Subject: Robot vacuum that can also mop

Hello,

We supply small drives and housings to appliance brands and now want a finished product of our own for two retail chains. It is a robot vacuum cleaner that can also mop, for flats with hard floors, rugs, pets and long hair. We plan 300,000 a year. We pay for the tooling ourselves, so a part that serves in several places is worth more to us than one tuned for a single place. Factory cost should stay under 75 US dollars.

It has to go under furniture with 105 mm of clearance. It must pass between chair legs 380 mm apart and turn on the spot there; soft parts may touch the legs. It should weigh no more than 3.6 kg with its dust bin, drive at 0.25 m/s or faster, and sweep a strip at least 150 mm wide. It must cross 10 mm sills and stop at stairs. Rugs must stay dry when it vacuums. We need room for 0.35 L of dust and 0.18 L of water. Owners should clear hair and empty the bins without tools.

Our packs are 14.4 V. At an average draw of 20 W it should run for 75 minutes. It must meet IEC 60335-2-2, and the pack IEC 62133-2.

Our charging dock is already tooled. It has two sprung contacts, 82 mm apart and 43 mm behind the robot's front edge, which rise to 15 mm above the floor. Each needs a flat plate of at least 14 x 15 mm. The dock gives 20.5 V at 1.25 A and sends a 38 kHz infrared beacon all round.

Please send us a layout and your reasons for it.

Regards,
Product manager, floor care

## Design

**What the flat asks of the robot**

At 3.2 kg the robot weighs 31 N. I estimate 10 N on each drive wheel, 7 N on the caster and the rest on the cleaning head. The hard cases are a 10 mm sill, a jammed roller, a knock at full speed, and the robot set down hard on one wheel, which I take as three times its weight (94 N).

**Decisions**

1. **A round body that can always turn back.** The front radius is 174.5 mm, so it turns within 349 mm. A square front of the same width has corners about 244 mm from the centre and needs 488 mm, which the chair legs refuse. The drive wheels stand on the centre line, 235 mm apart.

2. **No rangefinder on the roof.** The top is at 85.3 mm. A spinning rangefinder about 20 mm tall would use up the whole 105 mm, and it costs money. Wheel encoders, an optical floor tracker, six infrared sensors and the bumper do the job, with a poorer map. The beacon receiver's turret is the highest point, at 92.5 mm.

3. **Mopping comes with the bin.** A lifting pad would need a motor and about 10 mm of the bin's 64 mm height. Instead a second bin, with tank, pump and pad, slides into the same bay. Its pad stands 0.5 mm below the tyres' tread, so the floor presses it. With the dust bin in, there is no pad to wet a rug. Both bins share one tub layout, lid, filter and release.

4. **Two soft rollers, one motor.** EPDM tubes with vanes hold less hair than bristles. They are 166.5 mm long and turn in opposite directions through two idlers. A second motor would cost more than the idlers.
   - Ratio: 40/12 x 30/13 = 7.7, so 9,200 rpm gives 1,200 rpm.
   - Torque: three meshes to the front roller and four to the rear, at 90% each, leave about 69%. 0.09 N m / (7.7 x 0.69) = 0.0169 N m. The 14 W motor gives 14 / 963 = 0.0145 N m and falls short, so it must become one of at least 17 W. A jam, 0.24 N m at the roller, puts 240 / (2.31 x 3.9) = 27 N on the cluster gear's teeth. 27 / (4 x 0.6 x 0.26) = 43 MPa at their root, which acetal, with a yield of about 65 MPa, stands for short peaks.
   - Parallel links let the head rise 6 mm and sink 3 mm without tilting.

5. **Wheels in closed spur-gear arms.** The ratio is 40/12 x 58/13 x 47/11 = 63.5. At 5,200 rpm the 72 mm tyres run at 0.31 m/s.
   - The wheel needs 0.4 N m, or 0.0086 N m at the motor at 73% efficiency. The 6 W motor gives 6 / 545 = 0.011 N m. A worm at 40% would need 0.016 N m and fails.
   - 0.4 N m gives 11 N at each tyre. Grip, at about 7 N, limits first.
   - The axle is 4.2 mm thick where it leaves the hub, 7.5 mm from the wheel's middle. The hard set-down gives 94 x 7.5 / 7.3 = 97 MPa, which stainless 304 carries, as it yields at 205 MPa or more. The housing's stop wall takes 94 x 66 / 20 = 310 N, and the arm's pivot about as much; both are still to be worked out.
   - The arm's spring pulls about 11.5 N at 43.5 mm, which is 7.6 N at the tyre. That is less than the wheel's load, so the robot rides on the arms' stops at a fixed height. Over a hole the wheel drops 26 mm and trips a switch.

6. **A way over sills.** The underside rises from 10 mm towards its rim, and the caster's skirt ends at 17.5 mm. The head's nose lies inside the tyres' circle, so the tyres meet the sill before it does. The caster's 13 mm radius is the weak point.

7. **A bumper that floats.** It moves 4 mm on four pegs. A flat spring and two coil springs return it, with about 2 N at rest and 8 N at full travel. Two optical switches sense it. The springs take only about 0.02 J of the 0.15 J in a knock at full speed; the stops take most of the rest, which is to be tested.

8. **A short air path.** Dust passes a 76 x 15 mm soft duct, whose lip is pressed 0.9 mm onto the bin. The blower stands beside the bin and draws through the filter. Foam seals are squeezed from 3 to 2.1 mm.

9. **A moulded chassis.** PC-ABS with 3 mm walls forms every pocket in one piece. A 1 mm steel plate of the same radius would add 0.62 kg, reach 3.8 kg and still need moulded pockets.

10. **Gears that repeat.** The same motor pinion and cluster gear serve both wheels, the head and the side brush. Acetal always meshes with nylon.

11. **Supply and leads.** The bought 26 Wh pack has its own protection. The drives and logic can draw 8.5 A at peak, so the fuse is 10 A. Sensor leads run behind the front fence. The modules' leads plug into the main board from below.

**How the pieces are made**

- Housings, bins, gears, snaps: injection moulded, mostly with 0.6° of draft. Slides form what the two halves cannot, such as hinge holes, windows and ports.
- Tyres, roller tubes, duct, fill cap: compression moulded.
- Leaf spring and charging pads: progressive dies. They hold one thickness, with open bends.
- Axles, pivots, stems, roller shafts: cold headed, with knurls or rolled grooves.
- Foam seals, pad card and cloth: die cut.
- Coil springs: wound from spring-steel wire. Boards: FR4, etched and soldered by reflow.
- Bought: motors, blower, pump, battery, sensors, sintered bushes, pins, screws.

**From bare chassis to first run**

1. Build the wheel modules, head, brush drive, blower unit and bins.
2. Fit charging pads, contacts, sensors, ejector and bumper springs to the chassis.
3. Screw down the boards and plug in the upper leads.
4. Fit the shell, then the blower from below.
5. Add buttons, light ring, disc and top ring.
6. Plug in the turret, lower the bumper and screw on its retainer.
7. Turn over. Fit brush drive, wheel modules, head and battery, then the bottom cover.
8. Push in the caster and the side brush, and slide in a bin.

The owner opens the roller guard by a latch, pulls out the caster and the side brush, and lifts out the filter by hand. To reach the battery, the side brush and the bottom cover's five screws come out first.

**Check against the brief**

- Furniture, 105 mm: met, 92.5 mm.
- Chair legs, 380 mm: met. The hard body is 341 mm wide and turns in 349 mm; the side brush's soft arms and bristles reach further, and bend.
- Mass, 3.6 kg: met, 3.2 kg with the dust bin.
- Speed, 0.25 m/s: met, 0.31 m/s at rated motor speed.
- Strip, 150 mm: met, 166 mm.
- Dust, 0.35 L: not shown. The room beside the filter is 80 x 90 x 59 mm, about 0.42 L. But the mouth lies only 21 to 39 mm above the bin's floor, so level dust covers it at 80 x 90 x 39 mm, 0.28 L. Mouth and duct must move up by about 10 mm, for which the chassis's roof over them must rise too, and how full it packs before the mouth blocks is to be tested.
- Water, 0.18 L: met, about 0.21 L after the pump and the sloped floor.
- 10 mm sill: missed from standstill. The caster needs about four times its load as push, near 30 N, and the tyres grip with 14 N. The tyres themselves need a friction of 0.96 at the sill's edge, against about 0.7. At speed the robot carries 0.15 J against the 0.07 J that lifts its front; to be tested. The belly is 10 mm up, the head's skids rise only to 7.2 mm, the side brush's hub is at 4 mm and the pad plate's hooks only at 3 mm, so a narrow sill can also catch them once the caster is down again. The caster needs a 20 mm radius (7 x 1.73 = 12 N) and a taller, wider well, for which the dock board and the bumper's springs must move; its fit between battery, bumper and charging pads is still to be checked. Deeper tyre lugs, more lift for the head, a pad plate that can yield upwards, and a higher belly and brush hub have to be worked out, at the cost of bin room.
- Stairs: to be tested. The front sensors look down 31 mm ahead of the trailing caster's contact, which gives 0.1 s. Just after reversing, the caster still points forwards, and only 19 mm or 0.06 s are left. So the firmware backs the robot up only over floor just crossed, or off the dock, which the manual keeps well away from stairs. Then, and when set down by hand, it holds 0.1 m/s until the caster has swung round, which gives 0.19 s.
- Dry rugs: met, in two runs. The dust bin has no pad. The mop bin cannot lift its pad, so the firmware, which reads the bin's code, keeps blower and rollers off with it: the robot never vacuums with a pad on. Rugs must be taken up for the wet run, or they get wet.
- Hair and bins without tools: met for rollers, caster, side brush and bins. A screw would hold the side brush but need a tool, so two acetal legs on its hub catch 5 mm up the shaft's bore. Each springs in 0.29 mm at 2.7 N, and the 45° barbs with their friction make that 2 x 2.7 x 1.67 = 9 N to pull it off. Whether a rug can do so is to be tested.
- 14.4 V: met; pack, motors, blower and pump are rated for it.
- 20 W and 75 minutes: to be tested. 26 Wh / 20 W = 78 minutes, but all drives at rated torque give 27 W at their shafts, and then it falls short and needs a pack of more than 1.8 Ah.
- Dock: met. The pads are 82 mm apart, 43.5 mm behind the front and 12.5 mm up, with 16 x 17 mm flat. Charging at 16.8 V and 1 A takes 16.8 W of the dock's 25.6 W, plus the converter's loss. The beacon's range is to be tested.
- IEC 60335-2-2 and IEC 62133-2: to be tested. There is no separate stop switch; the clean button, the firmware, the drop switches and the fuse share that task. The button works without firmware too: it sets a latch that cuts the supply of all drives, and the controller can close it again only by a fresh pulse once the button is let go. One jammed motor cannot blow 10 A, so each wheel, roller and brush motor has its own PTC cut-out, which must open with the rotor locked.
- 300,000 a year: moulding, stamping and heading suit it, but cavities, cycle times and the line's pace have to be worked out.
- Cost, 75 US dollars: not costed, which must be done before release. One roller motor, shared gears, shared bin parts and no rangefinder serve it.

**Open points**

The model that follows has none of the changes for the sill, the roller motor or the bin's mouth yet.

- Hold up its release: the sill, the roller motor, the bin's mouth, the arm's stop and pivot, the cost, and the tests of stairs, run time, both standards, stop latch and cut-outs.

design.py (build123d, millimetres) builds the pieces and their assembly, and ends with product, the parts list, where each made piece names the folder of its shop programs. Its other words: bodies: what moves as one, the first standing still; joins: how the copies of a body hold; joints: a tree, each at 0 in the pose drawn; stops: copies that meet at the end of a range; loops: pins that close a linkage; couples: gears, screws, belts and cables; followers: pushed along until they touch; rolls: how it runs on the floor; springs: their two ends; cables: drawn only; order: each copy with the way it comes from, and how far; show: about six seconds of the product at work; along: threaded on before the wire is fixed; beside: lies by the product; bends: pressed aside as the other moves; limbs: a latch, tab or flap that bends as part of its piece; yearly: how many are made in a year; spec: the ratings, loads, sizes and flows of such a product; drives: what moves each axis. Part 1 of 4:

FILE: design.py
"""Round robot vacuum with a swap-in mop bin. x to its right, y forward, z up."""
import math
from collections import namedtuple
from functools import cache

from build123d import *


WALL, CHASSIS_WALL, SHELL_WALL, BIN_WALL, DRAFT = 2, 3, 2.8, 2.5, 0.6
BIG, SLIM, SMALL = (2.9, 9.5), (2.2, 9.5), (2.2, 6.5)  # thread-forming screws
PILOT, CLEAR, BOSS = 2.3, 3.3, 6.4  # for 2.9 screws
SMALL_PILOT, SMALL_CLEAR, SMALL_BOSS = 1.75, 2.6, 4.8  # for 2.2 screws
PEG, SMALL_PEG = 3, 2.4  # moulded pins that place and hold small parts
SIDES = (1, -1)  # right, left

# Top
BODY_R, RING_R, DISC_R, BADGE_R = 165, 148.5, 104.5, 15
TOP_Z, SKIN_Z, DECK_Z, TROUGH_Z, HEIGHT = 85.3, 83.3, 82, 78, 92.5
DECK_R, FLANGE_R, SHELL_END_Y, END_BEVEL = 146, 160, -1.2, 20
BUTTON_Y, BUTTON_PITCH, MAIN_BUTTON_R, SMALL_BUTTON_R, LIGHT_R, BUTTON_TRAVEL = 70, 36, 16.5, 6.5, 18, 0.3
LAMP_R, LAMP_ANGLES = 19.3, (45, 135, 225, 315)
TURRET, TURRET_R, NOTCH_R = (0, 153), 10, 17
HOOK_ANGLES = (35, 72, 108, 145, 205, 255, 290, 335)
DISC_PEGS = ((-60, -60), (75, 45))

# Bumper
BUMPER_R, BUMPER_WALL, BUMPER_Z, BUMPER_END, BUMPER_TRAVEL = 174.5, 2.8, 19.8, (167.3, 5), 4
LIP_R, LIP_Z = 154.3, 78.2
WINDOW_Z, WINDOW_H, WINDOW_FROM, WINDOW_T = 58.5, 25, 27, 1.8
GUIDE_R, GUIDE_ANGLES, GUIDE_D = 156.3, (20, 66, 114, 160), 3.6
GUIDE_PLAY = (0.25, 1.2, 1.2, 0.25)  # the middle pair lets it swing for a knock on one side
RETAINER_R, RETAINER_ANGLES, RETAINER_BOSS_Z = 169.8, (38, 51, 63, 87, 93, 117, 129, 142), 27
FLAG_X, BUFFER_X, BUFFER_Z, BUFFER_SEAT_Y, BUFFER_PAD_Y = 92, 16, 56, 147, 169.4
LEAF_T, LEAF_W, LEAF_HALF, LEAF_Y, LEAF_Z, LEAF_BEND = 0.6, 7, 60.5, 160, 37.5, 3.6
LEAF_TAB, LEAF_TAB_Z, LEAF_SCREWS = (20, 147), 49, ((-6, 151), (6, 151))  # width and end

# Underside and chassis
BELLY_Z, FLOOR_Z, BELLY_R, SKIRT_Z, COVER_FRONT_R = 10, 12.5, 143, 20, 159.5
CHASSIS_R, BASE_Z, ROOF_Z, SIDE_ROOF_Z, HUMP_Z, FENCE_Z = 158.5, 20, 64, 71, 76, 52
BATTERY, BATTERY_Y, BAY_HALF, BAY_Y = (76, 50, 51.5), 68, 65, (41, 95)
BATTERY_PLUG = (0, 86)
TRACKER, TRACKER_Z, TRACKER_LENS, SPEAKER = (-86, 104), 34, 10, (-122, -64)
TRACKER_SCREW, TRACKER_EAR_Z = (TRACKER[0], TRACKER[1] + 12.3), 39.5
PAD_X, PAD_Y, PAD_W, PAD_L, PAD_T, PAD_BEND = 41, 131, 16, 20, 0.5, 1
PAD_SCREW_Y, PAD_EAR_Y, PAD_TAB_W, PAD_TAB_Z = 115, 111.5, 4.8, 31  # a DIN 46244 quick-connect tab, 4.8 x 0.5
CLIFF_R, CLIFF_ANGLES, CLIFF_PEG, CLIFF_EAR_Z = 162.8, (24, 75, 105, 156), 19.5, 26
EYE_R, EYE_H, EYE_PEG, EYE_ANGLES = 156, 12, 2.6, (41, 64, 77, 103, 116, 139)
SHELL_SCREWS = ((-85, 8), (85, 8), (-45, -48), (45, -48), (-57, 120), (57, 120))
DIMPLE_Z = 77.5
TAB_T, SPIGOT = 4.5, (5.8, 1.4)  # the modules' screw tabs, and the bosses that reach down into them
COVER_SCREWS = ((-58, 102), (58, 102), (-140, -51), (140, -51), (-130, -80))
DISH_R, DISH_DEPTH, LABEL, MARK_DEPTH, TRACKER_ARCS = 40, 1.6, (-38, 35, 34, 44), 0.4, (17.5, 20, 22.5)
EXHAUST_Y, EXHAUST_X, EXHAUST_Z = (-67.3, -56.3), (-103, 5), 23
BAY_CONTACT, CONTACT_PITCH = (68, -58), 5
CONTACT_SCREW, CONTACT_PEGS, CONTACT_LEAD = (BAY_CONTACT[0], -47), [(BAY_CONTACT[0] + k * 6, -60) for k in SIDES], (BAY_CONTACT[0], -54.5)
EJECTOR_X, EJECTOR_Z, EJECTOR_FLANGE_Y, EJECTOR_SEAT_Y, EJECT, EJECTOR_SPARE = 88, 70.8, (-59, -57), -33, 5, 0.5

# Boards
BOARD_Z, BOARD_T = 69.5, 1.6
BOARD_TOP = BOARD_Z + BOARD_T
MAIN_BOARD = ((-95, 28), (95, 28), (95, 93), (80, 108), (-80, 108), (-95, 93))
MAIN_SCREWS, MAIN_PEGS = ((-89, 34), (89, 34), (-56, 90), (56, 90)), ((-24, 52), (24, 52))
MAIN_HOLES = MAIN_SCREWS + MAIN_PEGS
RADIO_CARD, RADIO_HOLES = ((-28, -34), (28, -34), (28, 26), (-28, 26)), ((-23, -28), (23, 10))
DOCK_BOARD, DOCK_HOLES = ((-13, 120), (13, 120), (13, 146), (-13, 146)), ((-9, 125), (9, 125))
WHEEL_PLUG, HEAD_PLUG, BRUSH_PLUG = (74.5, 47), (54, 56), (71.5, 73)  # these sockets hang through the chassis's roof
CARD_PLUG, CARD_PINS, CARD_PITCH, HEADER_ROW, SOCKET_ROW = (0, 28), 8, 2.54, 4, 10  # the rows of a right-angle pair, from its mating face
REAR_Y, FRONT_Y, PLUG_Z = MAIN_BOARD[0][1], MAIN_BOARD[3][1], BOARD_TOP + 2.5
REAR_PLUGS = {"blower": -66, "speaker": -42, "pump": 66}
FRONT_PLUGS = {"tracker": -68, "dock": 0, "charger": 12, "eyes": 27, "cliffs": 46.5}  # the last two on both sides
TURRET_PLUG_Y, GH_PITCH = 133, 1.25
HARNESS_R, HARNESS_Z = 139, {"eyes": 62.5, "cliffs": 66}

# Gears as (module, teeth)
PINION, CLUSTER_WHEEL, CLUSTER_PINION = (0.5, 12), (0.5, 40), (0.6, 13)
SECOND_WHEEL, SECOND_PINION, AXLE_GEAR = (0.6, 58), (0.8, 11), (0.8, 47)
ROLLER_GEAR, BRUSH_GEAR = (0.6, 30), (0.6, 46)
SHIFT, BACKLASH = 0.4, 0.2  # in modules; pinions under 17 teeth are shifted
LONG_TIP = 0.1  # the cluster wheel's teeth are longer, so that the first stage stays in mesh over the play of its pin
GEAR_PIN, GEAR_BORE, GEAR_RIM, BUSH, ROLLER_BUSH, BUSH_LIP = (2, 14), 2.2, 1.8, (5, 8, 4), (12, 15, 4), 0.9
# Levels in every gear case, from the motor's face
PLATE_T, LOW_T, PINION_T, CLUSTER_T, HIGH_T, GEARS_T, RIM_T, LID_T = 2, 2.3, 2.8, 3.3, 7.6, 11.6, 11.9, 1.8
AXLE_GEAR_T = HIGH_T - 0.55  # clear of the second wheel over the end play of both
CAN_D, MOTOR_SHAFT, MOTOR_FLAT, MOTOR_HOLES, MOTOR_BOSS = 27.7, 2.3, 0.85, 16, 8
WHEEL_CAN, ROLLER_CAN, BRUSH_CAN, BRUSH_CAN_D = 32.6, 38, 22, 24.4

# Wheel modules; places are (y, z), the housing's screws (x, y)
TRACK, TYRE_R, TYRE_W, RIM_R, TREADS = 235, 36, 20, 29, 18
AXLE, WHEEL_MOTOR, PIVOT, ARM_DROP = (0, TYRE_R), (57, 41), (66, 21), 22
ARM_X, ARM_RIM_T, SLEEVE_R, SLEEVE_L, KNUCKLE_L = 129, 8.3, 17, 33, 24.7
ARM_EARS = ((-17.5, 53), (-17.5, 19), (42, 56.5))
ARM_HOOK, HOUSING_HOOK, SPRING_X, POST_D, POST_X = (50, 64.5), (-35, 64.5), 135.5, 4.5, 139
BOX_X, HOOD_X, POCKET_X, STOP_WALL = 83, 104.5, 101.5, 2.6
PIVOT_D, PIVOT_L, PIN_HEAD = 4, 42, (6.8, 1.4)
AXLE_L, AXLE_HUB_D, AXLE_GEAR_D, HUB_END = 35, 4.2, 5.6, 7.5
HOUSING_SCREWS = ((77.5, 64), (97.4, -41.5))

# Caster
CASTER, CASTER_WELL, CASTER_ROOF, TRAIL, CASTER_R, CASTER_W, CASTER_PIN, SOCKET_Z = (0, 132), 23.5, 38, 6, 13, 22, (3, 28), 52
FORK_SKIRT_Z, STEM_TOP, STEM_GROOVE, STEM_GROOVE_D, STEM_BARB = 17.5, 61.5, (57.3, 59.2), 3.2, 0.35

# Cleaning head; places are (y, z), the frame's screws (x, y)
FRONT_ROLLER, REAR_ROLLER, ROLLER_R, ROLLER_X, TUBE_R, VANES, VANE_TWIST = (-4, 14.8), (-34, 14.5), 14.5, (-91.5, 75), 11.7, 6, 40
ROLLER_MOTOR, HEAD_X, HEAD_Z, VAULT_R = (12, 43.5), (-95.8, 79), 5, 15.5
HEAD_EARS, HEAD_SCREWS, HEAD_PEGS = ((-45, 36), (-6, 54.5), (12.5, 17)), ((-42, 43), (17.5, 25)), ((-19, 12), (-33, 36.5))
LINK_ROOTS, LINK_RUN, LINK_FALL, LINK_X, LINK_T, FRAME_X, LINK_PIN = ((22, 31), (6, 53)), 30, 3, 96.1, 2.6, 99, (3, 8)
FRAME_SCREWS, FRAME_Z, HEAD_SINK = ((-55, 33), (55, 33), (-60, -58.5), (52, -58.5)), 20.5, 3  # the head rests on its rollers, and can follow the floor so far down
GUARD_HINGE, LATCH_Y, LATCH_PEG_Z, LATCH_SCREW_Z = (22, 15), -46, 26, 31
RAMP_FOOT, NOSE_FOOT, NOSE, SKID_Z = 14, 17, (27, 12.5), 1.2  # the head's front lies inside the tyres' circle, so that they meet a sill first
DUCT_X, DUCT_Z, DUCT_PRESS, DUCT_FLARE, PLENUM_Z, PLENUM_END = (-39, 37), (33.5, 48.5), 0.9, 7.4, 52, -39

# Side brush; places in its gear case are (y, x)
BRUSH, BRUSH_MOTOR, BRUSH_Z, BRUSH_ANGLE, BRUSH_R, ARM_R = (93.5, 103), (110, 83), 36, 55, 78, 50
BRUSH_EARS, BRUSH_MOUNTS, BRUSH_LEAD = ((83.5, 81), (122, 90.5)), ((90, 71.5), (123.5, 74.5)), (102, 69.3)

# Blower; places are (y, z), the intake's screws (x, y)
BLOWER, BLOWER_X, INTAKE_X, INTAKE_T = (-94, 45), (-103.8, -79.8), -75, 2
BLOWER_EARS, INTAKE_SCREWS = ((-121, 63.5), (-118.5, 25), (-82, 17.5)), ((-77.3, -73), (-77.3, -110))

# Bins
BIN_X, BIN_Y, BIN_TOP, DIVIDER_X, LEDGE, BIN_TRAVEL = (-72, 96), -68, 74, 40, 3, 100
LID_HINGE, LID_LATCH, LID_PIN, RELEASE_ROOT, RELEASE_Z, WALL_END_X = (-72.8, 72), (-132.8, 58), (1.5, 8), (100, -73), (40, 54), 116.5
BIN_BLEND, BIN_RIBS, BIN_PANEL, BIN_GROOVES = 2.5, (-98, -114), (-35, 78, -76), (148, 152, 156, 160)
LID_STOP, FINGER, REBATE, WELD_Z, WELD_RIDGE = 3.9, 13.6, 1.25, 69.6, 0.3
LEDGE_ENDS, LEDGE_RAMP = (-122, -106), (8, 1.6)  # left and right; length and fall
RELEASE_HEEL, NIB_W, NIB_PLAY = (15, 2.4), 12, 0.2  # the heel's length and thickness
BIN_STEP = LEDGE + (BIN_TOP - FLOOR_Z) * math.tan(math.radians(DRAFT))
FILLER, PUMP, DRIP_Y, DRIP_PITCH, JET_D, RAIL_Z = (72, -96), (56, -122), -105, 40, 0.6, (7.8, 10.5)
PLATE_HALF, PLATE_R, PLATE_Z = 128, 153, 5.5
PLATE_HINGE, PLATE_LUGS, PLATE_MAGNET, MAGNET = (-72.1, 7.5), (88, -64), (20, -135), (6, 3)
PAD_HOOKS, PAD_NUB, PAD_SLIDE = ((-85, -92), (85, -92), (-40, -132), (40, -132)), (0, -141), 2.3
MOP_AT, MOP_TURN = (203, -25), 25

ADD, CUT, KEEP = Mode.ADD, Mode.SUBTRACT, Mode.INTERSECT
AXES = {"x": Vector(1, 0, 0), "y": Vector(0, 1, 0), "z": Vector(0, 0, 1)}
Via = namedtuple("Via", "u v")  # a point on an arc between its neighbours


# ---------------------------------------------------------------- layout

def polar(r, angle, about=(0, 0)):
    return about[0] + r * math.cos(math.radians(angle)), about[1] + r * math.sin(math.radians(angle))


def bearing(a, b):
    return math.degrees(math.atan2(b[1] - a[1], b[0] - a[0]))


def swung(point, about, angle):
    return polar(math.dist(point, about), bearing(about, point) + angle, about)


def between(a, ra, b, rb, side):
    """The place ra from a and rb from b."""
    d = math.dist(a, b)
    return polar(ra, bearing(a, b) + side * math.degrees(math.acos((ra * ra + d * d - rb * rb) / (2 * ra * d))), a)


def shift(gear):
    return SHIFT if gear[1] < 17 else 0


def centres(a, b):
    return a[0] * ((a[1] + b[1]) / 2 + shift(a) + shift(b))


def tip_r(gear):
    return gear[0] * (gear[1] / 2 + 1 + shift(gear) * 0.6) + LONG_TIP * (gear == CLUSTER_WHEEL)


def meshed(at, phase, gear, mate_at, mate):
    """The angle at which mate's teeth fall into those of gear."""
    line = bearing(at, mate_at)
    return line + 180 + 180 / mate[1] - (phase - line) * gear[1] / mate[1]


FIRST_STAGE = centres(PINION, CLUSTER_WHEEL)
SECOND = polar(centres(SECOND_PINION, AXLE_GEAR), bearing(AXLE, WHEEL_MOTOR), AXLE)
WHEEL_CLUSTER = between(WHEEL_MOTOR, FIRST_STAGE, SECOND, centres(CLUSTER_PINION, SECOND_WHEEL), 1)
IDLER_STAGE = centres(ROLLER_GEAR, ROLLER_GEAR)
FRONT_IDLER = polar(IDLER_STAGE, 108, FRONT_ROLLER)
REAR_IDLER = between(FRONT_IDLER, IDLER_STAGE, REAR_ROLLER, IDLER_STAGE, -1)
HEAD_CLUSTER = between(ROLLER_MOTOR, FIRST_STAGE, FRONT_IDLER, centres(CLUSTER_PINION, ROLLER_GEAR), -1)
BRUSH_CLUSTER = between(BRUSH_MOTOR, FIRST_STAGE, BRUSH, centres(CLUSTER_PINION, BRUSH_GEAR), 1)
LINK_ENDS = [(y - LINK_RUN, z - LINK_FALL) for y, z in LINK_ROOTS]
LINK_L, LINK_SWING = math.hypot(LINK_RUN, LINK_FALL), 2 * math.degrees(math.atan(LINK_FALL / LINK_RUN))
LINK_DROP = math.degrees(math.asin((LINK_FALL + HEAD_SINK) / LINK_L)) - LINK_SWING / 2
BUMP_SWITCHES = [(s * FLAG_X, math.sqrt(EYE_R ** 2 - FLAG_X ** 2)) for s in SIDES]
FENCE_PEGS = [(polar(EYE_R, a), a) for a in EYE_ANGLES] + [(at, 0) for at in BUMP_SWITCHES]
BUTTONS = [(k * BUTTON_PITCH, BUTTON_Y) for k in (0, -1, 1)]
ROLLERS = (FRONT_ROLLER, REAR_ROLLER)


def motor_screws(motor, cluster):
    return [polar(MOTOR_HOLES / 2, bearing(motor, cluster) + a, motor) for a in (90, -90)]


# ---------------------------------------------------------------- sketches and features

def outline(*points):
    """A face through corners (u, v), rounded corners (u, v, r) and arcs Via(u, v)."""
    spots, edges = [Vector(p[0], p[1]) for p in points], []
    for k, p in enumerate(points):
        after = (k + 1) % len(points)
        if isinstance(p, Via):
            edges.append(Edge.make_three_point_arc(spots[k - 1], spots[k], spots[after]))
        elif not isinstance(points[after], Via):
            edges.append(Edge.make_line(spots[k], spots[after]))
    face = Face(Wire(edges))
    for p, spot in zip(points, spots):
        if len(p) == 3 and p[2]:
            face = face.fillet_2d(p[2], [min(face.vertices(), key=lambda v: (Vector(v) - spot).length)])
    return face if face.normal_at().Z > 0 else -face


def rect(u0, v0, u1, v1, r=0):
    return outline((u0, v0, r), (u1, v0, r), (u1, v1, r), (u0, v1, r))


def disc(at, r):
    return Face(Wire.make_circle(r, Plane((*at, 0))))


def belt(*circles):
    """The outline of a belt round circles (centre, r), which are listed anticlockwise."""
    ways = [bearing(a, b) - math.degrees(math.acos((ra - rb) / math.dist(a, b))) for (a, ra), (b, rb) in zip(circles, circles[1:] + circles[:1])]
    points = []
    for k, (at, r) in enumerate(circles):
        points += [polar(r, ways[k - 1], at), Via(*polar(r, ways[k - 1] + (ways[k] - ways[k - 1]) % 360 / 2, at)), polar(r, ways[k], at)]
    return outline(*points)


def slot(a, b, r):
    return belt((a, r), (b, r))


def polygon(flats, corners):
    return outline(*[polar(flats / 2 / math.cos(math.pi / corners), (k + 0.5) * 360 / corners) for k in range(corners)])


def socket(at, d):
    """Six flats for a pressed pin: they give, where a round bore in plastic would crack or let go."""
    return Pos(*at) * polygon(d - 0.08, 6)


def level(axis, at):
    """Sketches across z are (x, y), across x (y, z), across y (x, z)."""
    return {"z": Plane.XY.offset(at), "x": Plane.YZ.offset(at), "y": Plane.XZ.offset(-at)}[axis]


def drafted(sketch, start, end, axis="z", draft=DRAFT):
    """The sketch drawn from start to end; with a positive draft it narrows on the way."""
    plane, way = level(axis, start), AXES[axis] * (end - start)
    solid = Solid.extrude(plane * sketch.faces()[0], way)
    if draft:
        walls = [f for f in solid.faces() if abs(f.normal_at().dot(AXES[axis])) < 0.01]
        solid = solid.draft(walls, Plane(plane.origin, z_dir=way), draft)
    return solid


def turned(*profile, at=(0, 0), start=0, angle=360):
    """A profile (r, z) revolved about an upright axis."""
    return Solid.revolve(Location((*at, 0), start) * (Plane.XZ * outline(*profile)), angle, Axis((*at, 0), (0, 0, 1)))


def pad(sketch, start, end, axis="z", draft=DRAFT, mode=ADD):
    add(drafted(sketch, start, end, axis, draft), mode=mode)


def pocket(sketch, start, end, axis="z", draft=DRAFT):
    pad(sketch, start, end, axis, draft, CUT)


def bosses(places, d, start, end, axis="z", draft=DRAFT, mode=ADD):
    add([drafted(disc(at, d / 2), start, end, axis, draft) for at in places], mode=mode)


def holes(places, d, start, end, axis="z", draft=0):
    bosses(places, d, start, end, axis, draft, CUT)


def pilots(places, d, start, end, axis="z"):
    """Cored holes for thread-forming screws, which enter at start."""
    holes(places, d + 0.06, start, end, axis, DRAFT)


def seats(places, d, start, end, lead_in, axis="z"):
    """Straight bores for a press fit, with a lead-in at start."""
    holes(places, d, start, end, axis)
    holes(places, d + 0.8 * lead_in * math.tan(math.radians(30)), start, start + math.copysign(lead_in, end - start), axis, 13)


def sockets(places, d, start, end, axis="z"):
    add([drafted(socket(at, d), start, end, axis, 0) for at in places], mode=CUT)


def teeth(gear):
    """An involute spur gear of 20 degrees, with a tooth on the x axis."""
    m, count = gear
    pitch, alpha = m * count / 2, math.radians(20)
    base, root, tip = pitch * math.cos(alpha), pitch - m * (1.25 - shift(gear)) - LONG_TIP * (gear == PINION), tip_r(gear)
    involute = lambda a: math.tan(a) - a
    thick = m * (math.pi / 2 + 2 * shift(gear) * math.tan(alpha) - BACKLASH / 2)
    half = lambda r: math.degrees(thick / 2 / pitch + involute(alpha) - involute(math.acos(min(base / r, 1))))
    mid, points = (root + tip) / 2, []
    for k in range(count):
        a = k * 360 / count
        points += [polar(root, a - half(root)), Via(*polar(mid, a - half(mid))), polar(tip, a - half(tip)),
                   polar(tip, a + half(tip)), Via(*polar(mid, a + half(mid))), polar(root, a + half(root))]
    return outline(*points)


def d_shaft(d, flat):
    return disc((0, 0), d / 2) & rect(-d, -d, flat, d)


ORIGIN = [(0, 0)]


# ---------------------------------------------------------------- top and shell

@cache
def make_top_ring():
    with BuildPart() as ring:
        add(turned((DISC_R + 0.85, SKIN_Z), (DISC_R + 0.85, TOP_Z), Via(128, TOP_Z - 0.1), (RING_R - 1.3, TOP_Z - 0.5), Via(RING_R - 0.5, TOP_Z - 0.9), (RING_R - 0.1, TOP_Z - 1.7),
                   (RING_R, TROUGH_Z), (RING_R - 1.6, TROUGH_Z), (RING_R - 1.8, SKIN_Z - 0.4), (128, SKIN_Z)))
        pad(disc(TURRET, NOTCH_R + 1.5) & disc((0, 0), RING_R - 1), SKIN_Z, TROUGH_Z)
        pocket(disc(TURRET, NOTCH_R), TOP_Z + 1, TROUGH_Z - 1)
        # snap hooks
        hook = ((RING_R - 1.4, TROUGH_Z), (RING_R, TROUGH_Z), (RING_R, TROUGH_Z - WALL), (RING_R + 0.6, TROUGH_Z - WALL), (RING_R + 0.6, TROUGH_Z - 2.4), (RING_R - 0.3, BIN_TOP + 0.4), (RING_R - 1.3, BIN_TOP + 0.4))
        add([turned(*hook, start=a - 1.5, angle=3) for a in HOOK_ANGLES])
    return ring.part


@cache
def make_centre_disc():
    with BuildPart() as lid:
        add(turned((0, SKIN_Z), (0, TOP_Z), (DISC_R - 0.7, TOP_Z), (DISC_R, TOP_Z - 0.6), (DISC_R, SKIN_Z), (DISC_R + 2.5, SKIN_Z), (DISC_R + 2.5, DECK_Z), (DISC_R - 2, DECK_Z), (DISC_R - 2, SKIN_Z)))
        bosses(ORIGIN, 2 * BADGE_R + 3, SKIN_Z, SKIN_Z - 0.8)
        holes(ORIGIN, 2 * BADGE_R + 0.2, TOP_Z, TOP_Z - 1)
        bosses(DISC_PEGS, PEG, SKIN_Z, DECK_Z - WALL)
        holes(BUTTONS[:1], 2 * LIGHT_R + 0.3, SKIN_Z, TOP_Z)
        holes(BUTTONS[1:], 2 * SMALL_BUTTON_R + 0.4, SKIN_Z, TOP_Z)
    return lid.part


@cache
def make_badge():
    with BuildPart() as badge:
        Cylinder(BADGE_R, 1.2, align=(Align.CENTER, Align.CENTER, Align.MIN))
        chamfer(badge.edges().sort_by(Axis.Z)[-1], 0.3)
    return badge.part


SWITCH_TOP, BUTTON_LIFT = BOARD_TOP + 5, 0.4  # a button rests on its switch, with this much room over its flange


@cache
def make_main_button():
    r, flange = MAIN_BUTTON_R, DECK_Z - BUTTON_LIFT
    with BuildPart() as button:
        add(turned((0, SKIN_Z), (0, TOP_Z), (r - 0.1, TOP_Z, 0.5), (r, flange), (r + 0.9, flange), (r + 0.9, flange - 1.1), (r - 1.4, flange - 1.1), (r - 1.5, SKIN_Z)))
        bosses(ORIGIN, 3, SKIN_Z, SWITCH_TOP)
    return button.part


@cache
def make_small_button():
    r, flange = SMALL_BUTTON_R, SKIN_Z - BUTTON_LIFT
    with BuildPart() as button:
        add(turned((0, SKIN_Z - 0.2), (0, TOP_Z - 0.4), Via(3, TOP_Z - 0.3), (r - 0.5, TOP_Z), (r, TOP_Z - 0.3), (r, flange), (r + 1, flange), (r + 1, flange - 1.1), (r - 1.5, flange - 1.1), (r - 1.5, SKIN_Z - 0.2)))
        bosses(ORIGIN, 3, SKIN_Z, SWITCH_TOP)
    return button.part


@cache
def make_light_ring():
    bore = MAIN_BUTTON_R + 0.2
    with BuildPart() as guide:
        add(turned((bore, DECK_Z), (bore + 0.05, TOP_Z), (LIGHT_R, TOP_Z), (LIGHT_R, SKIN_Z), (LIGHT_R + 3.5, SKIN_Z), (LIGHT_R + 3.5, DECK_Z)))
        bosses([polar(LAMP_R, a) for a in LAMP_ANGLES], 2.6, DECK_Z, BOARD_TOP + 2)  # light pipes
    return guide.part


def rim_profile():
    return (LIP_R - 0.3, TROUGH_Z - WALL), (LIP_R, TOP_Z - 0.9), (LIP_R + 0.8, TOP_Z - 0.1), (LIP_R + 2, TOP_Z - 0.1), Via(160.8, 82.8), (BODY_R - 0.7, 78.5), (BODY_R, SKIRT_Z)


def rear_half(inset):
    """The rim's ends fall back outwards, and form a notch with the bumper's."""
    y = SHELL_END_Y - inset
    tip = polar(25, -END_BEVEL, (LIP_R + 3, y))
    return outline((-tip[0], -170), (tip[0], -170), tip, (LIP_R + 3, y), (-LIP_R - 3, y), (-tip[0], tip[1]))


@cache
def under_deck():
    return turned((0, SKIRT_Z), (0, DECK_Z - 0.5), (DECK_R - 1, DECK_Z - 0.5), (DECK_R - 1, TROUGH_Z - 1), (LIP_R + 0.3, TROUGH_Z - 1), (LIP_R + 0.3, SKIRT_Z))


@cache
def make_shell():
    under = DECK_Z - SHELL_WALL
    rim_room = turned((LIP_R + 1.9, BIN_TOP), (LIP_R + 2.1, SKIN_Z - 0.3), Via(159.3, 80.8), (BODY_R - SHELL_WALL - 0.7, 77.8), (BODY_R - SHELL_WALL - 0.65, TROUGH_Z - WALL), (BODY_R - 3.6, BIN_TOP), start=180, angle=180) & drafted(rear_half(3), BIN_TOP - 1, HEIGHT)
    inside = under_deck().fuse(turned((LIP_R, SKIRT_Z), (LIP_R, TROUGH_Z - 1), (LIP_R + 1, TROUGH_Z - 1), (LIP_R + 1, SKIN_Z + 0.5), (LIP_R + 3, SKIN_Z + 0.5), (BODY_R - 2, TROUGH_Z), (BODY_R - 1.5, SKIRT_Z), start=180, angle=180))
    rib = lambda plan, foot: add(drafted(plan, SKIN_Z + 1, foot) & inside)
    with BuildPart() as shell:
        add(turned((0, DECK_Z), (DECK_R - 0.2, DECK_Z), (DECK_R, TROUGH_Z), (LIP_R + 0.5, TROUGH_Z), (LIP_R + 0.5, TROUGH_Z - WALL), (DECK_R - WALL, TROUGH_Z - WALL), (DECK_R - WALL - 0.2, under), (0, under)))
        add(turned((LIP_R, TROUGH_Z), (FLANGE_R, TROUGH_Z), (FLANGE_R, TROUGH_Z - WALL), (LIP_R, TROUGH_Z - WALL), angle=180))
        # rear rim and side walls
        add(turned(*rim_profile(), (BODY_R - SHELL_WALL, SKIRT_Z), (BODY_R - SHELL_WALL - 0.65, TROUGH_Z - WALL), start=180, angle=180) & drafted(rear_half(0), HEIGHT, SKIRT_Z))
        add(rim_room, mode=CUT)
        pocket(rect(BIN_X[0] - 0.9, -BODY_R - 5, WALL_END_X + 0.6, -100), SKIRT_Z - 1, BIN_TOP + 0.3)
        # room for the turret
        pad(disc(TURRET, NOTCH_R + 4) & disc((0, 0), DECK_R - 1), under, TROUGH_Z - WALL, draft=1)
        pocket(disc(TURRET, NOTCH_R + 2), DECK_Z + 1, TROUGH_Z, draft=1)
        pocket(slot((0, TURRET[1] - BUMPER_TRAVEL), TURRET, 3), BIN_TOP, DECK_Z, draft=0)
        # slots for the bumper's guides and the ring's hooks
        for a, play in zip(GUIDE_ANGLES, GUIDE_PLAY):
            x, y = polar(GUIDE_R, a)
            pocket(rect(x - GUIDE_D / 2 - play, y - BUMPER_TRAVEL - GUIDE_D / 2, x + GUIDE_D / 2 + play, y + GUIDE_D / 2, 1.2), BIN_TOP, TROUGH_Z, draft=0)
        add([turned((DECK_R + 0.3, BIN_TOP), (RING_R + 0.1, BIN_TOP), (RING_R + 0.1, TROUGH_Z), (DECK_R + 0.3, TROUGH_Z), start=a - 1.7, angle=3.4) for a in HOOK_ANGLES], mode=CUT)
        # openings over the buttons, the radio card, and the blower's lead and plug
        holes(BUTTONS[:1], 2 * LIGHT_R, under, DECK_Z)
        holes([polar(LAMP_R - 0.6, a, BUTTONS[0]) for a in LAMP_ANGLES], 4.2, under, DECK_Z)
        holes(BUTTONS[1:], 2 * SMALL_BUTTON_R + 2.5, under, DECK_Z)
        holes(DISC_PEGS[:1], PEG + 0.2, under, DECK_Z)
        pocket(slot(*[polar(k, bearing(*DISC_PEGS), DISC_PEGS[1]) for k in SIDES], PEG / 2 + 0.1), under, DECK_Z, draft=0)
        pocket(rect(-34, -38, 34, 40, 12), under, DECK_Z, draft=0)
        pocket(rect(REAR_PLUGS["blower"] - 12, -44, REAR_PLUGS["blower"] + 13, 40, 8), under, DECK_Z, draft=0)
        # posts that keep sensors and buffer springs down, and a rib over the ejector
        bosses([polar(EYE_R, a + math.copysign(1.7, a - 90)) for a in EYE_ANGLES], PEG, TROUGH_Z - WALL, FENCE_Z + EYE_H + 0.3)
        bosses(BUMP_SWITCHES, PEG, TROUGH_Z - WALL, FENCE_Z + EYE_H + 0.3)
        bosses([(s * BUFFER_X, BUFFER_SEAT_Y + 4) for s in SIDES], PEG, TROUGH_Z - WALL, BUFFER_Z + 3.3)
        pad(rect(EJECTOR_X - 0.8, BIN_Y, EJECTOR_X + 0.8, EJECTOR_SEAT_Y), under, EJECTOR_Z + 4)
        # sunk screw seats
        bosses(SHELL_SCREWS + INTAKE_SCREWS, 10, under, DIMPLE_Z)
        holes(SHELL_SCREWS + INTAKE_SCREWS, 6.6, DECK_Z, DIMPLE_Z + WALL)
        holes(SHELL_SCREWS, CLEAR, DIMPLE_Z, DECK_Z)
        holes(INTAKE_SCREWS, SMALL_CLEAR, DIMPLE_Z, DECK_Z)
        # ribs over the bin, its stop and the catch of its release
        for x in (-58, EJECTOR_X):
            pad(rect(x - 0.8, -108, x + 0.8, BIN_Y + 1), under, BIN_TOP + 0.3)
            pad(rect(x - 4, BIN_Y - 0.05, x + 4, BIN_Y + 1.7), under, BIN_TOP - 2)
        rib(rect(105.2, -110.7, 126, -107.8), RELEASE_Z[0])
        rib(rect(108.5, -108.9, 111.4, -48), SKIRT_Z + 10)
        for a in (186, 194, 212, 224, 328, 338, 352):
            rib(Rot(Z=a) * rect(BODY_R - 5.6, -1.15, BODY_R, 1.15), SKIRT_Z + 16)
    return shell.part


# ---------------------------------------------------------------- bumper

def bumper_plan(inset):
    """Seen from above: the arc tapers in towards both ends."""
    x, y = BUMPER_END[0] - inset, BUMPER_END[1]
    side = [(x, y), Via(x + 2.1, y + 16), (x + 3.2, y + 34), (x + 4, BUMPER_R + 5)]
    return outline(*side, *[type(p)(-p[0], p[1]) if isinstance(p, Via) else (-p[0], p[1]) for p in side[::-1]])


@cache
def bumper_room():
    r = BUMPER_R - BUMPER_WALL
    room = turned((0, BUMPER_Z), (r, BUMPER_Z), (r - 0.95, 73.6), Via(164.2, 79.2), (LIP_R + 2.2, 82.8), (LIP_R + 2.1, LIP_Z), (0, LIP_Z))
    return room & drafted(bumper_plan(BUMPER_WALL - 0.4) + rect(-160, -20, 160, 10) + rect(BUMPER_WALL - 0.4 - BUMPER_END[0], -20, BUMPER_END[0] - BUMPER_WALL + 0.4, BUMPER_END[1]), BUMPER_Z, HEIGHT)


def bumper_r(z):
    return BUMPER_R - (z - BUMPER_Z) / 55


def window_body(play):
    """The band with round ends; its edges flare, so that it leaves the mould forwards."""
    floor, half, flare = bumper_r(WINDOW_Z) - WINDOW_T, WINDOW_H / 2 - play, 0.15
    band = turned((floor - 1, WINDOW_Z - half), (floor + 4, WINDOW_Z - half - flare), (floor + 4, WINDOW_Z + half + flare), (floor - 1, WINDOW_Z + half), start=WINDOW_FROM, angle=180 - 2 * WINDOW_FROM)
    ends = [Solid.make_cone(half - 0.1, half - 0.1 + flare, 5, Plane((*polar(floor - 1.3, a), WINDOW_Z), z_dir=(*polar(1, a), 0))) for a in (WINDOW_FROM, 180 - WINDOW_FROM)]
    return band.fuse(*ends) - turned((0, BUMPER_Z), (BUMPER_R - WINDOW_T + play, BUMPER_Z), (bumper_r(75) - WINDOW_T + play, 75), (0, 75))


@cache
def make_bumper():
    with BuildPart() as bumper:
        add(turned((LIP_R + 0.1, LIP_Z), (LIP_R, TOP_Z - 0.6), (LIP_R + 0.7, TOP_Z + 0.2), (LIP_R + 2, TOP_Z + 0.2), Via(165.6, 81.7), (bumper_r(75), 75), (BUMPER_R, BUMPER_Z), (LIP_R + 5, BUMPER_Z), (LIP_R + 5, LIP_Z), angle=180))
        pad(bumper_plan(0), BUMPER_Z, HEIGHT, mode=KEEP)
        add(bumper_room(), mode=CUT)
        for s in SIDES:  # the lip's corners are bevelled
            pocket(outline((s * (LIP_R + 5), BUMPER_END[1]), (s * (LIP_R - 2), BUMPER_END[1] + 7), (s * (LIP_R - 2), 0), (s * (LIP_R + 5), 0)), LIP_Z - 1, HEIGHT, draft=-DRAFT)
        # pads for the buffer springs and flags for the switches
        inside = turned((LIP_R + 5, BUMPER_Z), (BUMPER_R - 2, BUMPER_Z), (bumper_r(74) - 2, 74.5), (164.8, 80.2), (LIP_R + 5, SKIN_Z), angle=180)
        for s in SIDES:
            add(drafted(rect(s * BUFFER_X - 3.4, BUFFER_PAD_Y - 0.25, s * BUFFER_X + 3.4, BUMPER_R), DECK_Z, BUFFER_Z - 4) & inside)
            add(drafted(rect(s * BUFFER_X - 0.9, BUFFER_PAD_Y - 3, s * BUFFER_X + 0.9, BUMPER_R), DECK_Z, BUFFER_Z + 3.3) & inside)
            add(drafted(rect(s * FLAG_X - 0.9, 135.6, s * FLAG_X + 0.9, 150), DECK_Z, FENCE_Z + 4) & inside)
        add(window_body(0), mode=CUT)
        # ports for the infrared sensors behind the window
        for x0, x1 in ((-11, 11), (24, 88), (-88, -24), (112, 138), (-138, -112)):
            pocket(rect(x0, WINDOW_Z - 6, x1, WINDOW_Z + 8, 2), BUMPER_R + 1, 98, "y", draft=0)
        # the turret's seat
        pad(disc(TURRET, TURRET_R + 1.3), LIP_Z + 4.8, TOP_Z + 0.6)
        holes([TURRET], 2 * TURRET_R - 1, TOP_Z + 1, TOP_Z - 0.8)
        holes([TURRET], 2 * TURRET_R - 5, LIP_Z - 1, TOP_Z)
        # guide pegs and the retainer's bosses
        bosses([polar(GUIDE_R, a) for a in GUIDE_ANGLES], GUIDE_D + 0.1, SKIN_Z, TROUGH_Z - WALL - 1)
        spots = [polar(RETAINER_R, a) for a in RETAINER_ANGLES]
        bosses(spots, SMALL_BOSS, BUMPER_Z, RETAINER_BOSS_Z)
        pilots(spots, SMALL_PILOT, BUMPER_Z, RETAINER_BOSS_Z - 1.2)
    return bumper.part


@cache
def make_bumper_window():
    with BuildPart() as window:
        add(window_body(0.1))
        add(turned((0, BUMPER_Z), (BUMPER_R, BUMPER_Z), (bumper_r(75), 75), (0, 75), start=-90), mode=KEEP)
    return window.part


@cache
def make_turret_lens():
    r, foot = TURRET_R - 0.55, TOP_Z - 0.8
    with BuildPart() as lens:
        add(turned((r, foot), (r, TOP_Z + 0.6), (r - 0.1, HEIGHT - 1.6), (r - 1.93, HEIGHT - 1.6), (r - 1.93, HEIGHT - 3.4), (r - 1.8, foot + 0.8), (r - 1.1, foot + 0.8), (r - 1.1, foot)))
    return lens.part


@cache
def make_turret_cap():
    r = TURRET_R
    with BuildPart() as cap:
        add(turned((0, HEIGHT), (r, HEIGHT, 0.6), (r, HEIGHT - 1.6), (r - 2.46, HEIGHT - 1.6), (r - 2.46, HEIGHT - 3.2), (r - 3.8, HEIGHT - 3.2), (r - 3.8, HEIGHT - 1.6), (0, HEIGHT - 1.6)))
    return cap.part


def cliff_plan(angle, grow):
    a, b = (swung((CLIFF_R, k * 12), (0, 0), angle) for k in SIDES)
    return slot(a, b, 4 + grow)


@cache
def make_retainer():
    spots = [polar(RETAINER_R, a) for a in RETAINER_ANGLES]
    with BuildPart() as retainer:
        pad((disc((0, 0), BUMPER_R) & bumper_plan(0)) - disc((0, 2), COVER_FRONT_R + 2.6), BUMPER_Z, BUMPER_Z - 2.6, draft=0)
        for a in CLIFF_ANGLES:
            pocket(cliff_plan(a, 1), BUMPER_Z, BUMPER_Z - 3, draft=0)
        holes(spots, SMALL_CLEAR, BUMPER_Z, BUMPER_Z - 3)
        holes(spots, 4.8, BUMPER_Z - 3, BUMPER_Z - 1.3)
    return retainer.part


@cache
def make_bumper_leaf():
    """Two arms that bear on the bumper, and a tab folded back under two screws."""
    t, r, y, z = LEAF_T, LEAF_BEND, LEAF_Y, LEAF_TAB_Z
    bend, (wide, end) = (y - r, z - r), LEAF_TAB
    with BuildPart() as leaf:
        pad(rect(-LEAF_HALF, LEAF_Z, LEAF_HALF, LEAF_Z + LEAF_W), y, y + t, "y", draft=0)
        pad(outline((y, LEAF_Z), (y + t, LEAF_Z), (y + t, z - r), Via(*polar(r + t, 45, bend)), (y - r, z + t), (end, z + t), (end, z), (y - r, z), Via(*polar(r, 45, bend)), (y, z - r)), -wide / 2, wide / 2, "x", draft=0)
        holes(LEAF_SCREWS, SMALL_CLEAR, z, z + t)
    return leaf.part


# ---------------------------------------------------------------- chassis and underside

def chassis_rooms(g):
    """The pockets that open downwards, grown by g, each with the height of its roof.."""
    edge, wheel_y = disc((0, 0), CHASSIS_R - WALL + min(g, WALL)), 43.5 + g
    sides = lambda x0, y0, x1, y1: [rect(min(s * x0, s * x1), y0, max(s * x0, s * x1), y1) & edge for s in SIDES]
    head = outline((-104.5 - g, -55 - g), (-70 - g, -55 - g), (-70 - g, -64 - g), (104.5 + g, -64 - g), (104.5 + g, BAY_Y[0] - WALL + g), (-104.5 - g, BAY_Y[0] - WALL + g))
    return [(head, ROOF_Z), (rect(-BAY_HALF - g, BAY_Y[0] - g, BAY_HALF + g, BAY_Y[1] + g), ROOF_Z),
            *[(f, ROOF_Z) for f in sides(BAY_HALF + WALL - g, 20, 110, 77.5 + g)],
            *[(f, SIDE_ROOF_Z) for f in sides(POCKET_X - g, -wheel_y, 170, 77.5 + g)],
            *[(f, HUMP_Z) for f in sides(POCKET_X - g, -wheel_y, 131 + g, wheel_y)],
            (rect(BAY_HALF + WALL - g, 70, 170, 128 + g) & edge, BRUSH_Z),
            (outline(polar(CASTER_WELL + g, 180, CASTER), Via(*polar(CASTER_WELL + g, 270, CASTER)), polar(CASTER_WELL + g, 0, CASTER), (CASTER_WELL + g, 170), (-CASTER_WELL - g, 170)) & edge, CASTER_ROOF),
            (disc(TRACKER, 14 + g), TRACKER_Z)]


@cache
def chassis_body(g):
    first, *rest = [drafted(plan, BASE_Z, roof + g) for plan, roof in chassis_rooms(g)]
    return first.fuse(*rest)


def cliff_pegs(angle):
    return [swung((CLIFF_R, k * CLIFF_PEG), (0, 0), angle) for k in SIDES]


BRUSH_MOUNTS_XY = [(x, y) for y, x in BRUSH_MOUNTS]
CHARGE_TAB_Y = PAD_Y + PAD_L / 2 - PAD_T / 2
PAD_SCREWS = [(s * PAD_X, PAD_SCREW_Y) for s in SIDES]

@cache
def make_chassis():
    floor, deck = BASE_Z + CHASSIS_WALL, ROOF_Z + CHASSIS_WALL
    with BuildPart() as chassis:
        # front apron with its fence, and the horns behind the wheels
        apron = disc((0, 0), CHASSIS_R) & rect(-170, 78, 170, 170)
        pad(apron, BASE_Z, FENCE_Z)
        pocket(disc((0, 0), CHASSIS_R - 2.2), FENCE_Z, floor)
        pocket(rect(-CASTER_WELL, 140, CASTER_WELL, 170), FENCE_Z + 1, CASTER_ROOF + CHASSIS_WALL)
        for s in SIDES:
            pad(outline((s * 128, -44), (s * 150, -44), (s * 144.5, -56, 3), (s * 134, -56, 3)), BASE_Z, floor, draft=0)
        pad(slot(COVER_SCREWS[2], COVER_SCREWS[4], 6), BASE_Z, floor, draft=0)
        bosses([at for at, a in FENCE_PEGS], 4.7, BASE_Z, FENCE_Z)
        add(chassis_body(CHASSIS_WALL))
        add(chassis_body(0), mode=CUT)
        pocket(rect(-103.8, -70, 103.8, -50), BASE_Z - 1, ROOF_Z - 3.5)
        # ribs that place the battery
        for s in SIDES:
            pad(rect(s * (BATTERY[0] / 2 + 1.1) - 0.8, BAY_Y[0] - 1, s * (BATTERY[0] / 2 + 1.1) + 0.8, BAY_Y[1] + 1), ROOF_Z, ROOF_Z - 22)
            pad(rect(s * 22 - 0.8, BAY_Y[0] - 1, s * 22 + 0.8, BATTERY_Y - BATTERY[1] / 2 - 0.1), ROOF_Z, ROOF_Z - 22)
            pad(rect(s * 22 - 0.8, BATTERY_Y + BATTERY[1] / 2 + 0.1, s * 22 + 0.8, BAY_Y[1] + 1), ROOF_Z, ROOF_Z - 22)
        # ribs on the deck and the apron
        for a, b in (((-52, 4), (-32, 22)), ((-42, -46), (-30, -4)), ((-42, -46), (42, -46)), ((48, -45), (83, 5)), ((-83, 11), (-83, 28)), ((83, 11), (83, 28))):
            pad(slot(a, b, 0.9), deck, deck + 2)
        for s in SIDES:
            for a, b in (((18, 97), (18, 113)), ((57, 105), (57, 146)), ((18, 110), (57, 110))):
                pad(slot((s * a[0], a[1]), (s * b[0], b[1]), 1), floor, floor + 12)
        # posts for the shell; the two tall ones are cored from below
        bosses(SHELL_SCREWS[:4], BOSS, deck, DIMPLE_Z)
        bosses(SHELL_SCREWS[4:], BOSS + 1.6, floor, DIMPLE_Z)
        holes(SHELL_SCREWS[4:], 4.8, BASE_Z, deck, draft=DRAFT)
        pilots(SHELL_SCREWS, PILOT, DIMPLE_Z, deck + 2.3)
        # bosses for boards, modules and the bottom cover
        bosses(MAIN_HOLES + RADIO_HOLES, SMALL_BOSS, deck, BOARD_Z)
        holes(MAIN_SCREWS + RADIO_HOLES, SMALL_PILOT, BOARD_Z, ROOF_Z)
        bosses(MAIN_PEGS, 2, BOARD_Z, BOARD_TOP)
        bosses([(k * 18, BUTTON_Y) for k in SIDES], 3, deck, BOARD_Z)
        bosses(DOCK_HOLES, SMALL_BOSS + 0.2, CASTER_ROOF + CHASSIS_WALL, BOARD_Z)
        holes(DOCK_HOLES, SMALL_PILOT, BOARD_Z, BOARD_Z - 6)
        modules = [*FRAME_SCREWS, *[(s * x, y) for x, y in HOUSING_SCREWS for s in SIDES]]
        bosses(modules, BOSS, deck, BOARD_Z - 0.3)
        bosses(modules, SPIGOT[0], ROOF_Z, ROOF_Z - SPIGOT[1])
        pilots(modules, PILOT, ROOF_Z - SPIGOT[1], BOARD_Z)
        bosses(BRUSH_MOUNTS_XY, SMALL_BOSS, BRUSH_Z + CHASSIS_WALL, BRUSH_Z + 5.5)
        holes(BRUSH_MOUNTS_XY, SMALL_PILOT, BRUSH_Z, BRUSH_Z + 5.5)
        bosses(COVER_SCREWS, BOSS, floor, BASE_Z + 9)
        pilots(COVER_SCREWS, PILOT, BASE_Z, BASE_Z + 9)
        # caster socket with two fingers, which let the stem go at a pull of about 20 N
        bosses([CASTER], 8.6, CASTER_ROOF + CHASSIS_WALL, SOCKET_Z)
        holes([CASTER], PIVOT_D + 0.2, CASTER_ROOF, SOCKET_Z)
        holes([CASTER], PIVOT_D + 1.2, CASTER_ROOF, CASTER_ROOF + 0.6, draft=40)
        bore, tip, (low, high) = PIVOT_D / 2 + 0.1, PIVOT_D / 2 - STEM_BARB, STEM_GROOVE
        finger = ((bore, SOCKET_Z), (bore + 1.4, SOCKET_Z), (bore + 1.2, high + 0.6), (bore + 0.1, high + 0.6), (bore, high - 0.2), (tip, high - 0.6), (tip, high - 1), (bore, low))
        add(turned(*finger, at=CASTER, start=90) & drafted(rect(-5, CASTER[1] - 1.3, 5, CASTER[1] + 1.3), SOCKET_Z, STEM_TOP))
        # the leaf spring's bosses and the buffer springs' cradles
        bosses(LEAF_SCREWS, SMALL_BOSS, CASTER_ROOF + CHASSIS_WALL, LEAF_TAB_Z)
        holes(LEAF_SCREWS, SMALL_PILOT, LEAF_TAB_Z, CASTER_ROOF + CHASSIS_WALL)
        for x in (BUFFER_X, -BUFFER_X):
            pad(rect(x - 4.4, BUFFER_SEAT_Y - 2.2, x + 4.4, BUFFER_SEAT_Y + 0.15), CASTER_ROOF + CHASSIS_WALL, BUFFER_Z + 4)
            pad(rect(x - 1, BUFFER_SEAT_Y, x + 1, BUFFER_SEAT_Y + 9), CASTER_ROOF + CHASSIS_WALL, BUFFER_Z - 3)
            for s in SIDES:
                pad(rect(x + s * 3.75 - 0.75, BUFFER_SEAT_Y - 1, x + s * 3.75 + 0.75, BUFFER_SEAT_Y + 9), CASTER_ROOF + CHASSIS_WALL, BUFFER_Z + 4)
        # pegs and bosses for the sensors; the cliff sensors' lugs also keep the bumper's retainer down
        add([drafted(Pos(*at) * Rot(Z=a) * polygon(EYE_PEG, 4), FENCE_Z, FENCE_Z + 3, draft=0) for at, a in FENCE_PEGS])
        for peg, fixing in map(cliff_pegs, CLIFF_ANGLES):
            for at in (peg, fixing):
                pad(slot(polar(CHASSIS_R + 1.2, bearing((0, 0), at)), at, 2.8), BASE_Z, floor, draft=0)
            bosses([peg, fixing], SMALL_BOSS, floor, CLIFF_EAR_Z)
            bosses([peg], SMALL_PEG, CLIFF_EAR_Z, CLIFF_EAR_Z + WALL, draft=0)
            pilots([fixing], SMALL_PILOT, CLIFF_EAR_Z, BASE_Z)
        bosses([TRACKER_SCREW], SMALL_BOSS, TRACKER_Z + CHASSIS_WALL, TRACKER_EAR_Z)
        pilots([TRACKER_SCREW], SMALL_PILOT, TRACKER_EAR_Z, TRACKER_Z)
        # the bay's contacts hang under the roof
        pocket(rect(BAY_CONTACT[0] - 9.5, -70, BAY_CONTACT[0] + 9.5, BAY_CONTACT[1]), BASE_Z, ROOF_Z)
        bosses(CONTACT_PEGS, SMALL_PEG, ROOF_Z, ROOF_Z - 3, draft=0)
        bosses([CONTACT_SCREW], SMALL_BOSS, deck, deck + 2.5)
        holes([CONTACT_SCREW], SMALL_PILOT, ROOF_Z, deck + 2.5)
        holes([CONTACT_LEAD], 5, ROOF_Z, deck)
        # the ejector's cradle
        x, top = EJECTOR_X, EJECTOR_Z + 3.8
        pad(rect(x - 5.9, BIN_Y + 2, x + 5.9, EJECTOR_SEAT_Y + 2), deck, top)
        pocket(rect(x - 4.3, EJECTOR_FLANGE_Y[0] - EJECT - 0.05, x + 4.3, EJECTOR_SEAT_Y + 0.05), top, deck)
        pocket(rect(x - 2.7, BIN_Y, x + 2.7, EJECTOR_FLANGE_Y[0]), top, deck)
        # the speaker's seat on the left horn
        pad(disc(SPEAKER, 16.2), BASE_Z, floor + 3)
        pocket(disc(SPEAKER, 14.1), floor + 3, floor)
        holes([SPEAKER], 24, BASE_Z, floor)
        # pedestals behind the charging pads, slots for their tabs and bosses for their screws
        for s in SIDES:
            for k in SIDES:
                pad(rect(s * PAD_X + k * 5 - 0.8, PAD_Y - 8.4, s * PAD_X + k * 5 + 0.8, PAD_Y + 8.4), BASE_Z, FLOOR_Z + PAD_T)
            pocket(rect(s * PAD_X - PAD_TAB_W / 2 - 0.3, CHARGE_TAB_Y - 0.6, s * PAD_X + PAD_TAB_W / 2 + 0.3, CHARGE_TAB_Y + 0.6), BASE_Z, floor, draft=0)
        bosses(PAD_SCREWS, SMALL_BOSS, floor, floor + 4)
        pilots(PAD_SCREWS, SMALL_PILOT, BASE_Z, floor + 4)
        # the modules' sockets are reached from below; a notch takes the head's lead into the battery's bay
        for (x, y), wide, long in ((WHEEL_PLUG, 4, 9.5), ((-WHEEL_PLUG[0], WHEEL_PLUG[1]), 4, 9.5), (HEAD_PLUG, 4.5, 7.5), (BRUSH_PLUG, 3.8, 3.8)):
            pocket(rect(x - wide, y - long, x + wide, y + long, 1), ROOF_Z, deck, draft=0)
        pocket(rect(HEAD_PLUG[0] - 12, BAY_Y[0] - 4, HEAD_PLUG[0], BAY_Y[0] + 2), BASE_Z, 47)
        # ways for the brush motor and its lead, the tracker's lens and the battery's contacts
        pocket(disc(BRUSH_MOTOR[::-1], BRUSH_CAN_D / 2 + 0.8) + slot(BRUSH_MOTOR[::-1], BRUSH_LEAD[::-1], 1.9), BRUSH_Z, BRUSH_Z + CHASSIS_WALL, draft=0)
        holes([TRACKER], TRACKER_LENS + 0.4, TRACKER_Z, TRACKER_Z + CHASSIS_WALL)
        pocket(rect(BATTERY_PLUG[0] - 9.5, BATTERY_PLUG[1] - 3.5, BATTERY_PLUG[0] + 9.5, BATTERY_PLUG[1] + 3.5), ROOF_Z, deck, draft=0)
    return chassis.part


def tab_holes(places):
    holes(places, CLEAR, ROOF_Z, ROOF_Z - TAB_T - 1)
    holes(places, SPIGOT[0] + 0.8, ROOF_Z, ROOF_Z - SPIGOT[1] - 0.2)


def belly_z(r):
    return BELLY_Z + max(r - BELLY_R, 0) * (SKIRT_Z - BELLY_Z) / (BODY_R - BELLY_R)


def above_belly(lift, r=BODY_R + 15):
    """All that lies over the underside, which rises at its rim."""
    return turned((0, BELLY_Z + lift), (BELLY_R - lift / 5, BELLY_Z + lift), (r - lift / 5, belly_z(r) + lift), (r - lift / 5, HEIGHT), (0, HEIGHT))


def brush_dish(lift):
    """The hollow in which the side brush turns. It is shallow, as the wheel's housing lies over it"""
    z = BELLY_Z + lift
    return turned((0, BELLY_Z - 1), (0, z + DISH_DEPTH), (12, z + DISH_DEPTH), Via(27, z + 0.72 * DISH_DEPTH), (DISH_R + lift / 3, z - 0.1), (DISH_R + lift / 3, BELLY_Z - 1), at=BRUSH[::-1])


def pad_window(s, g):
    return rect(s * PAD_X - PAD_W / 2 - g, PAD_Y - PAD_L / 2 - g, s * PAD_X + PAD_W / 2 + g, PAD_Y + PAD_L / 2 + g)
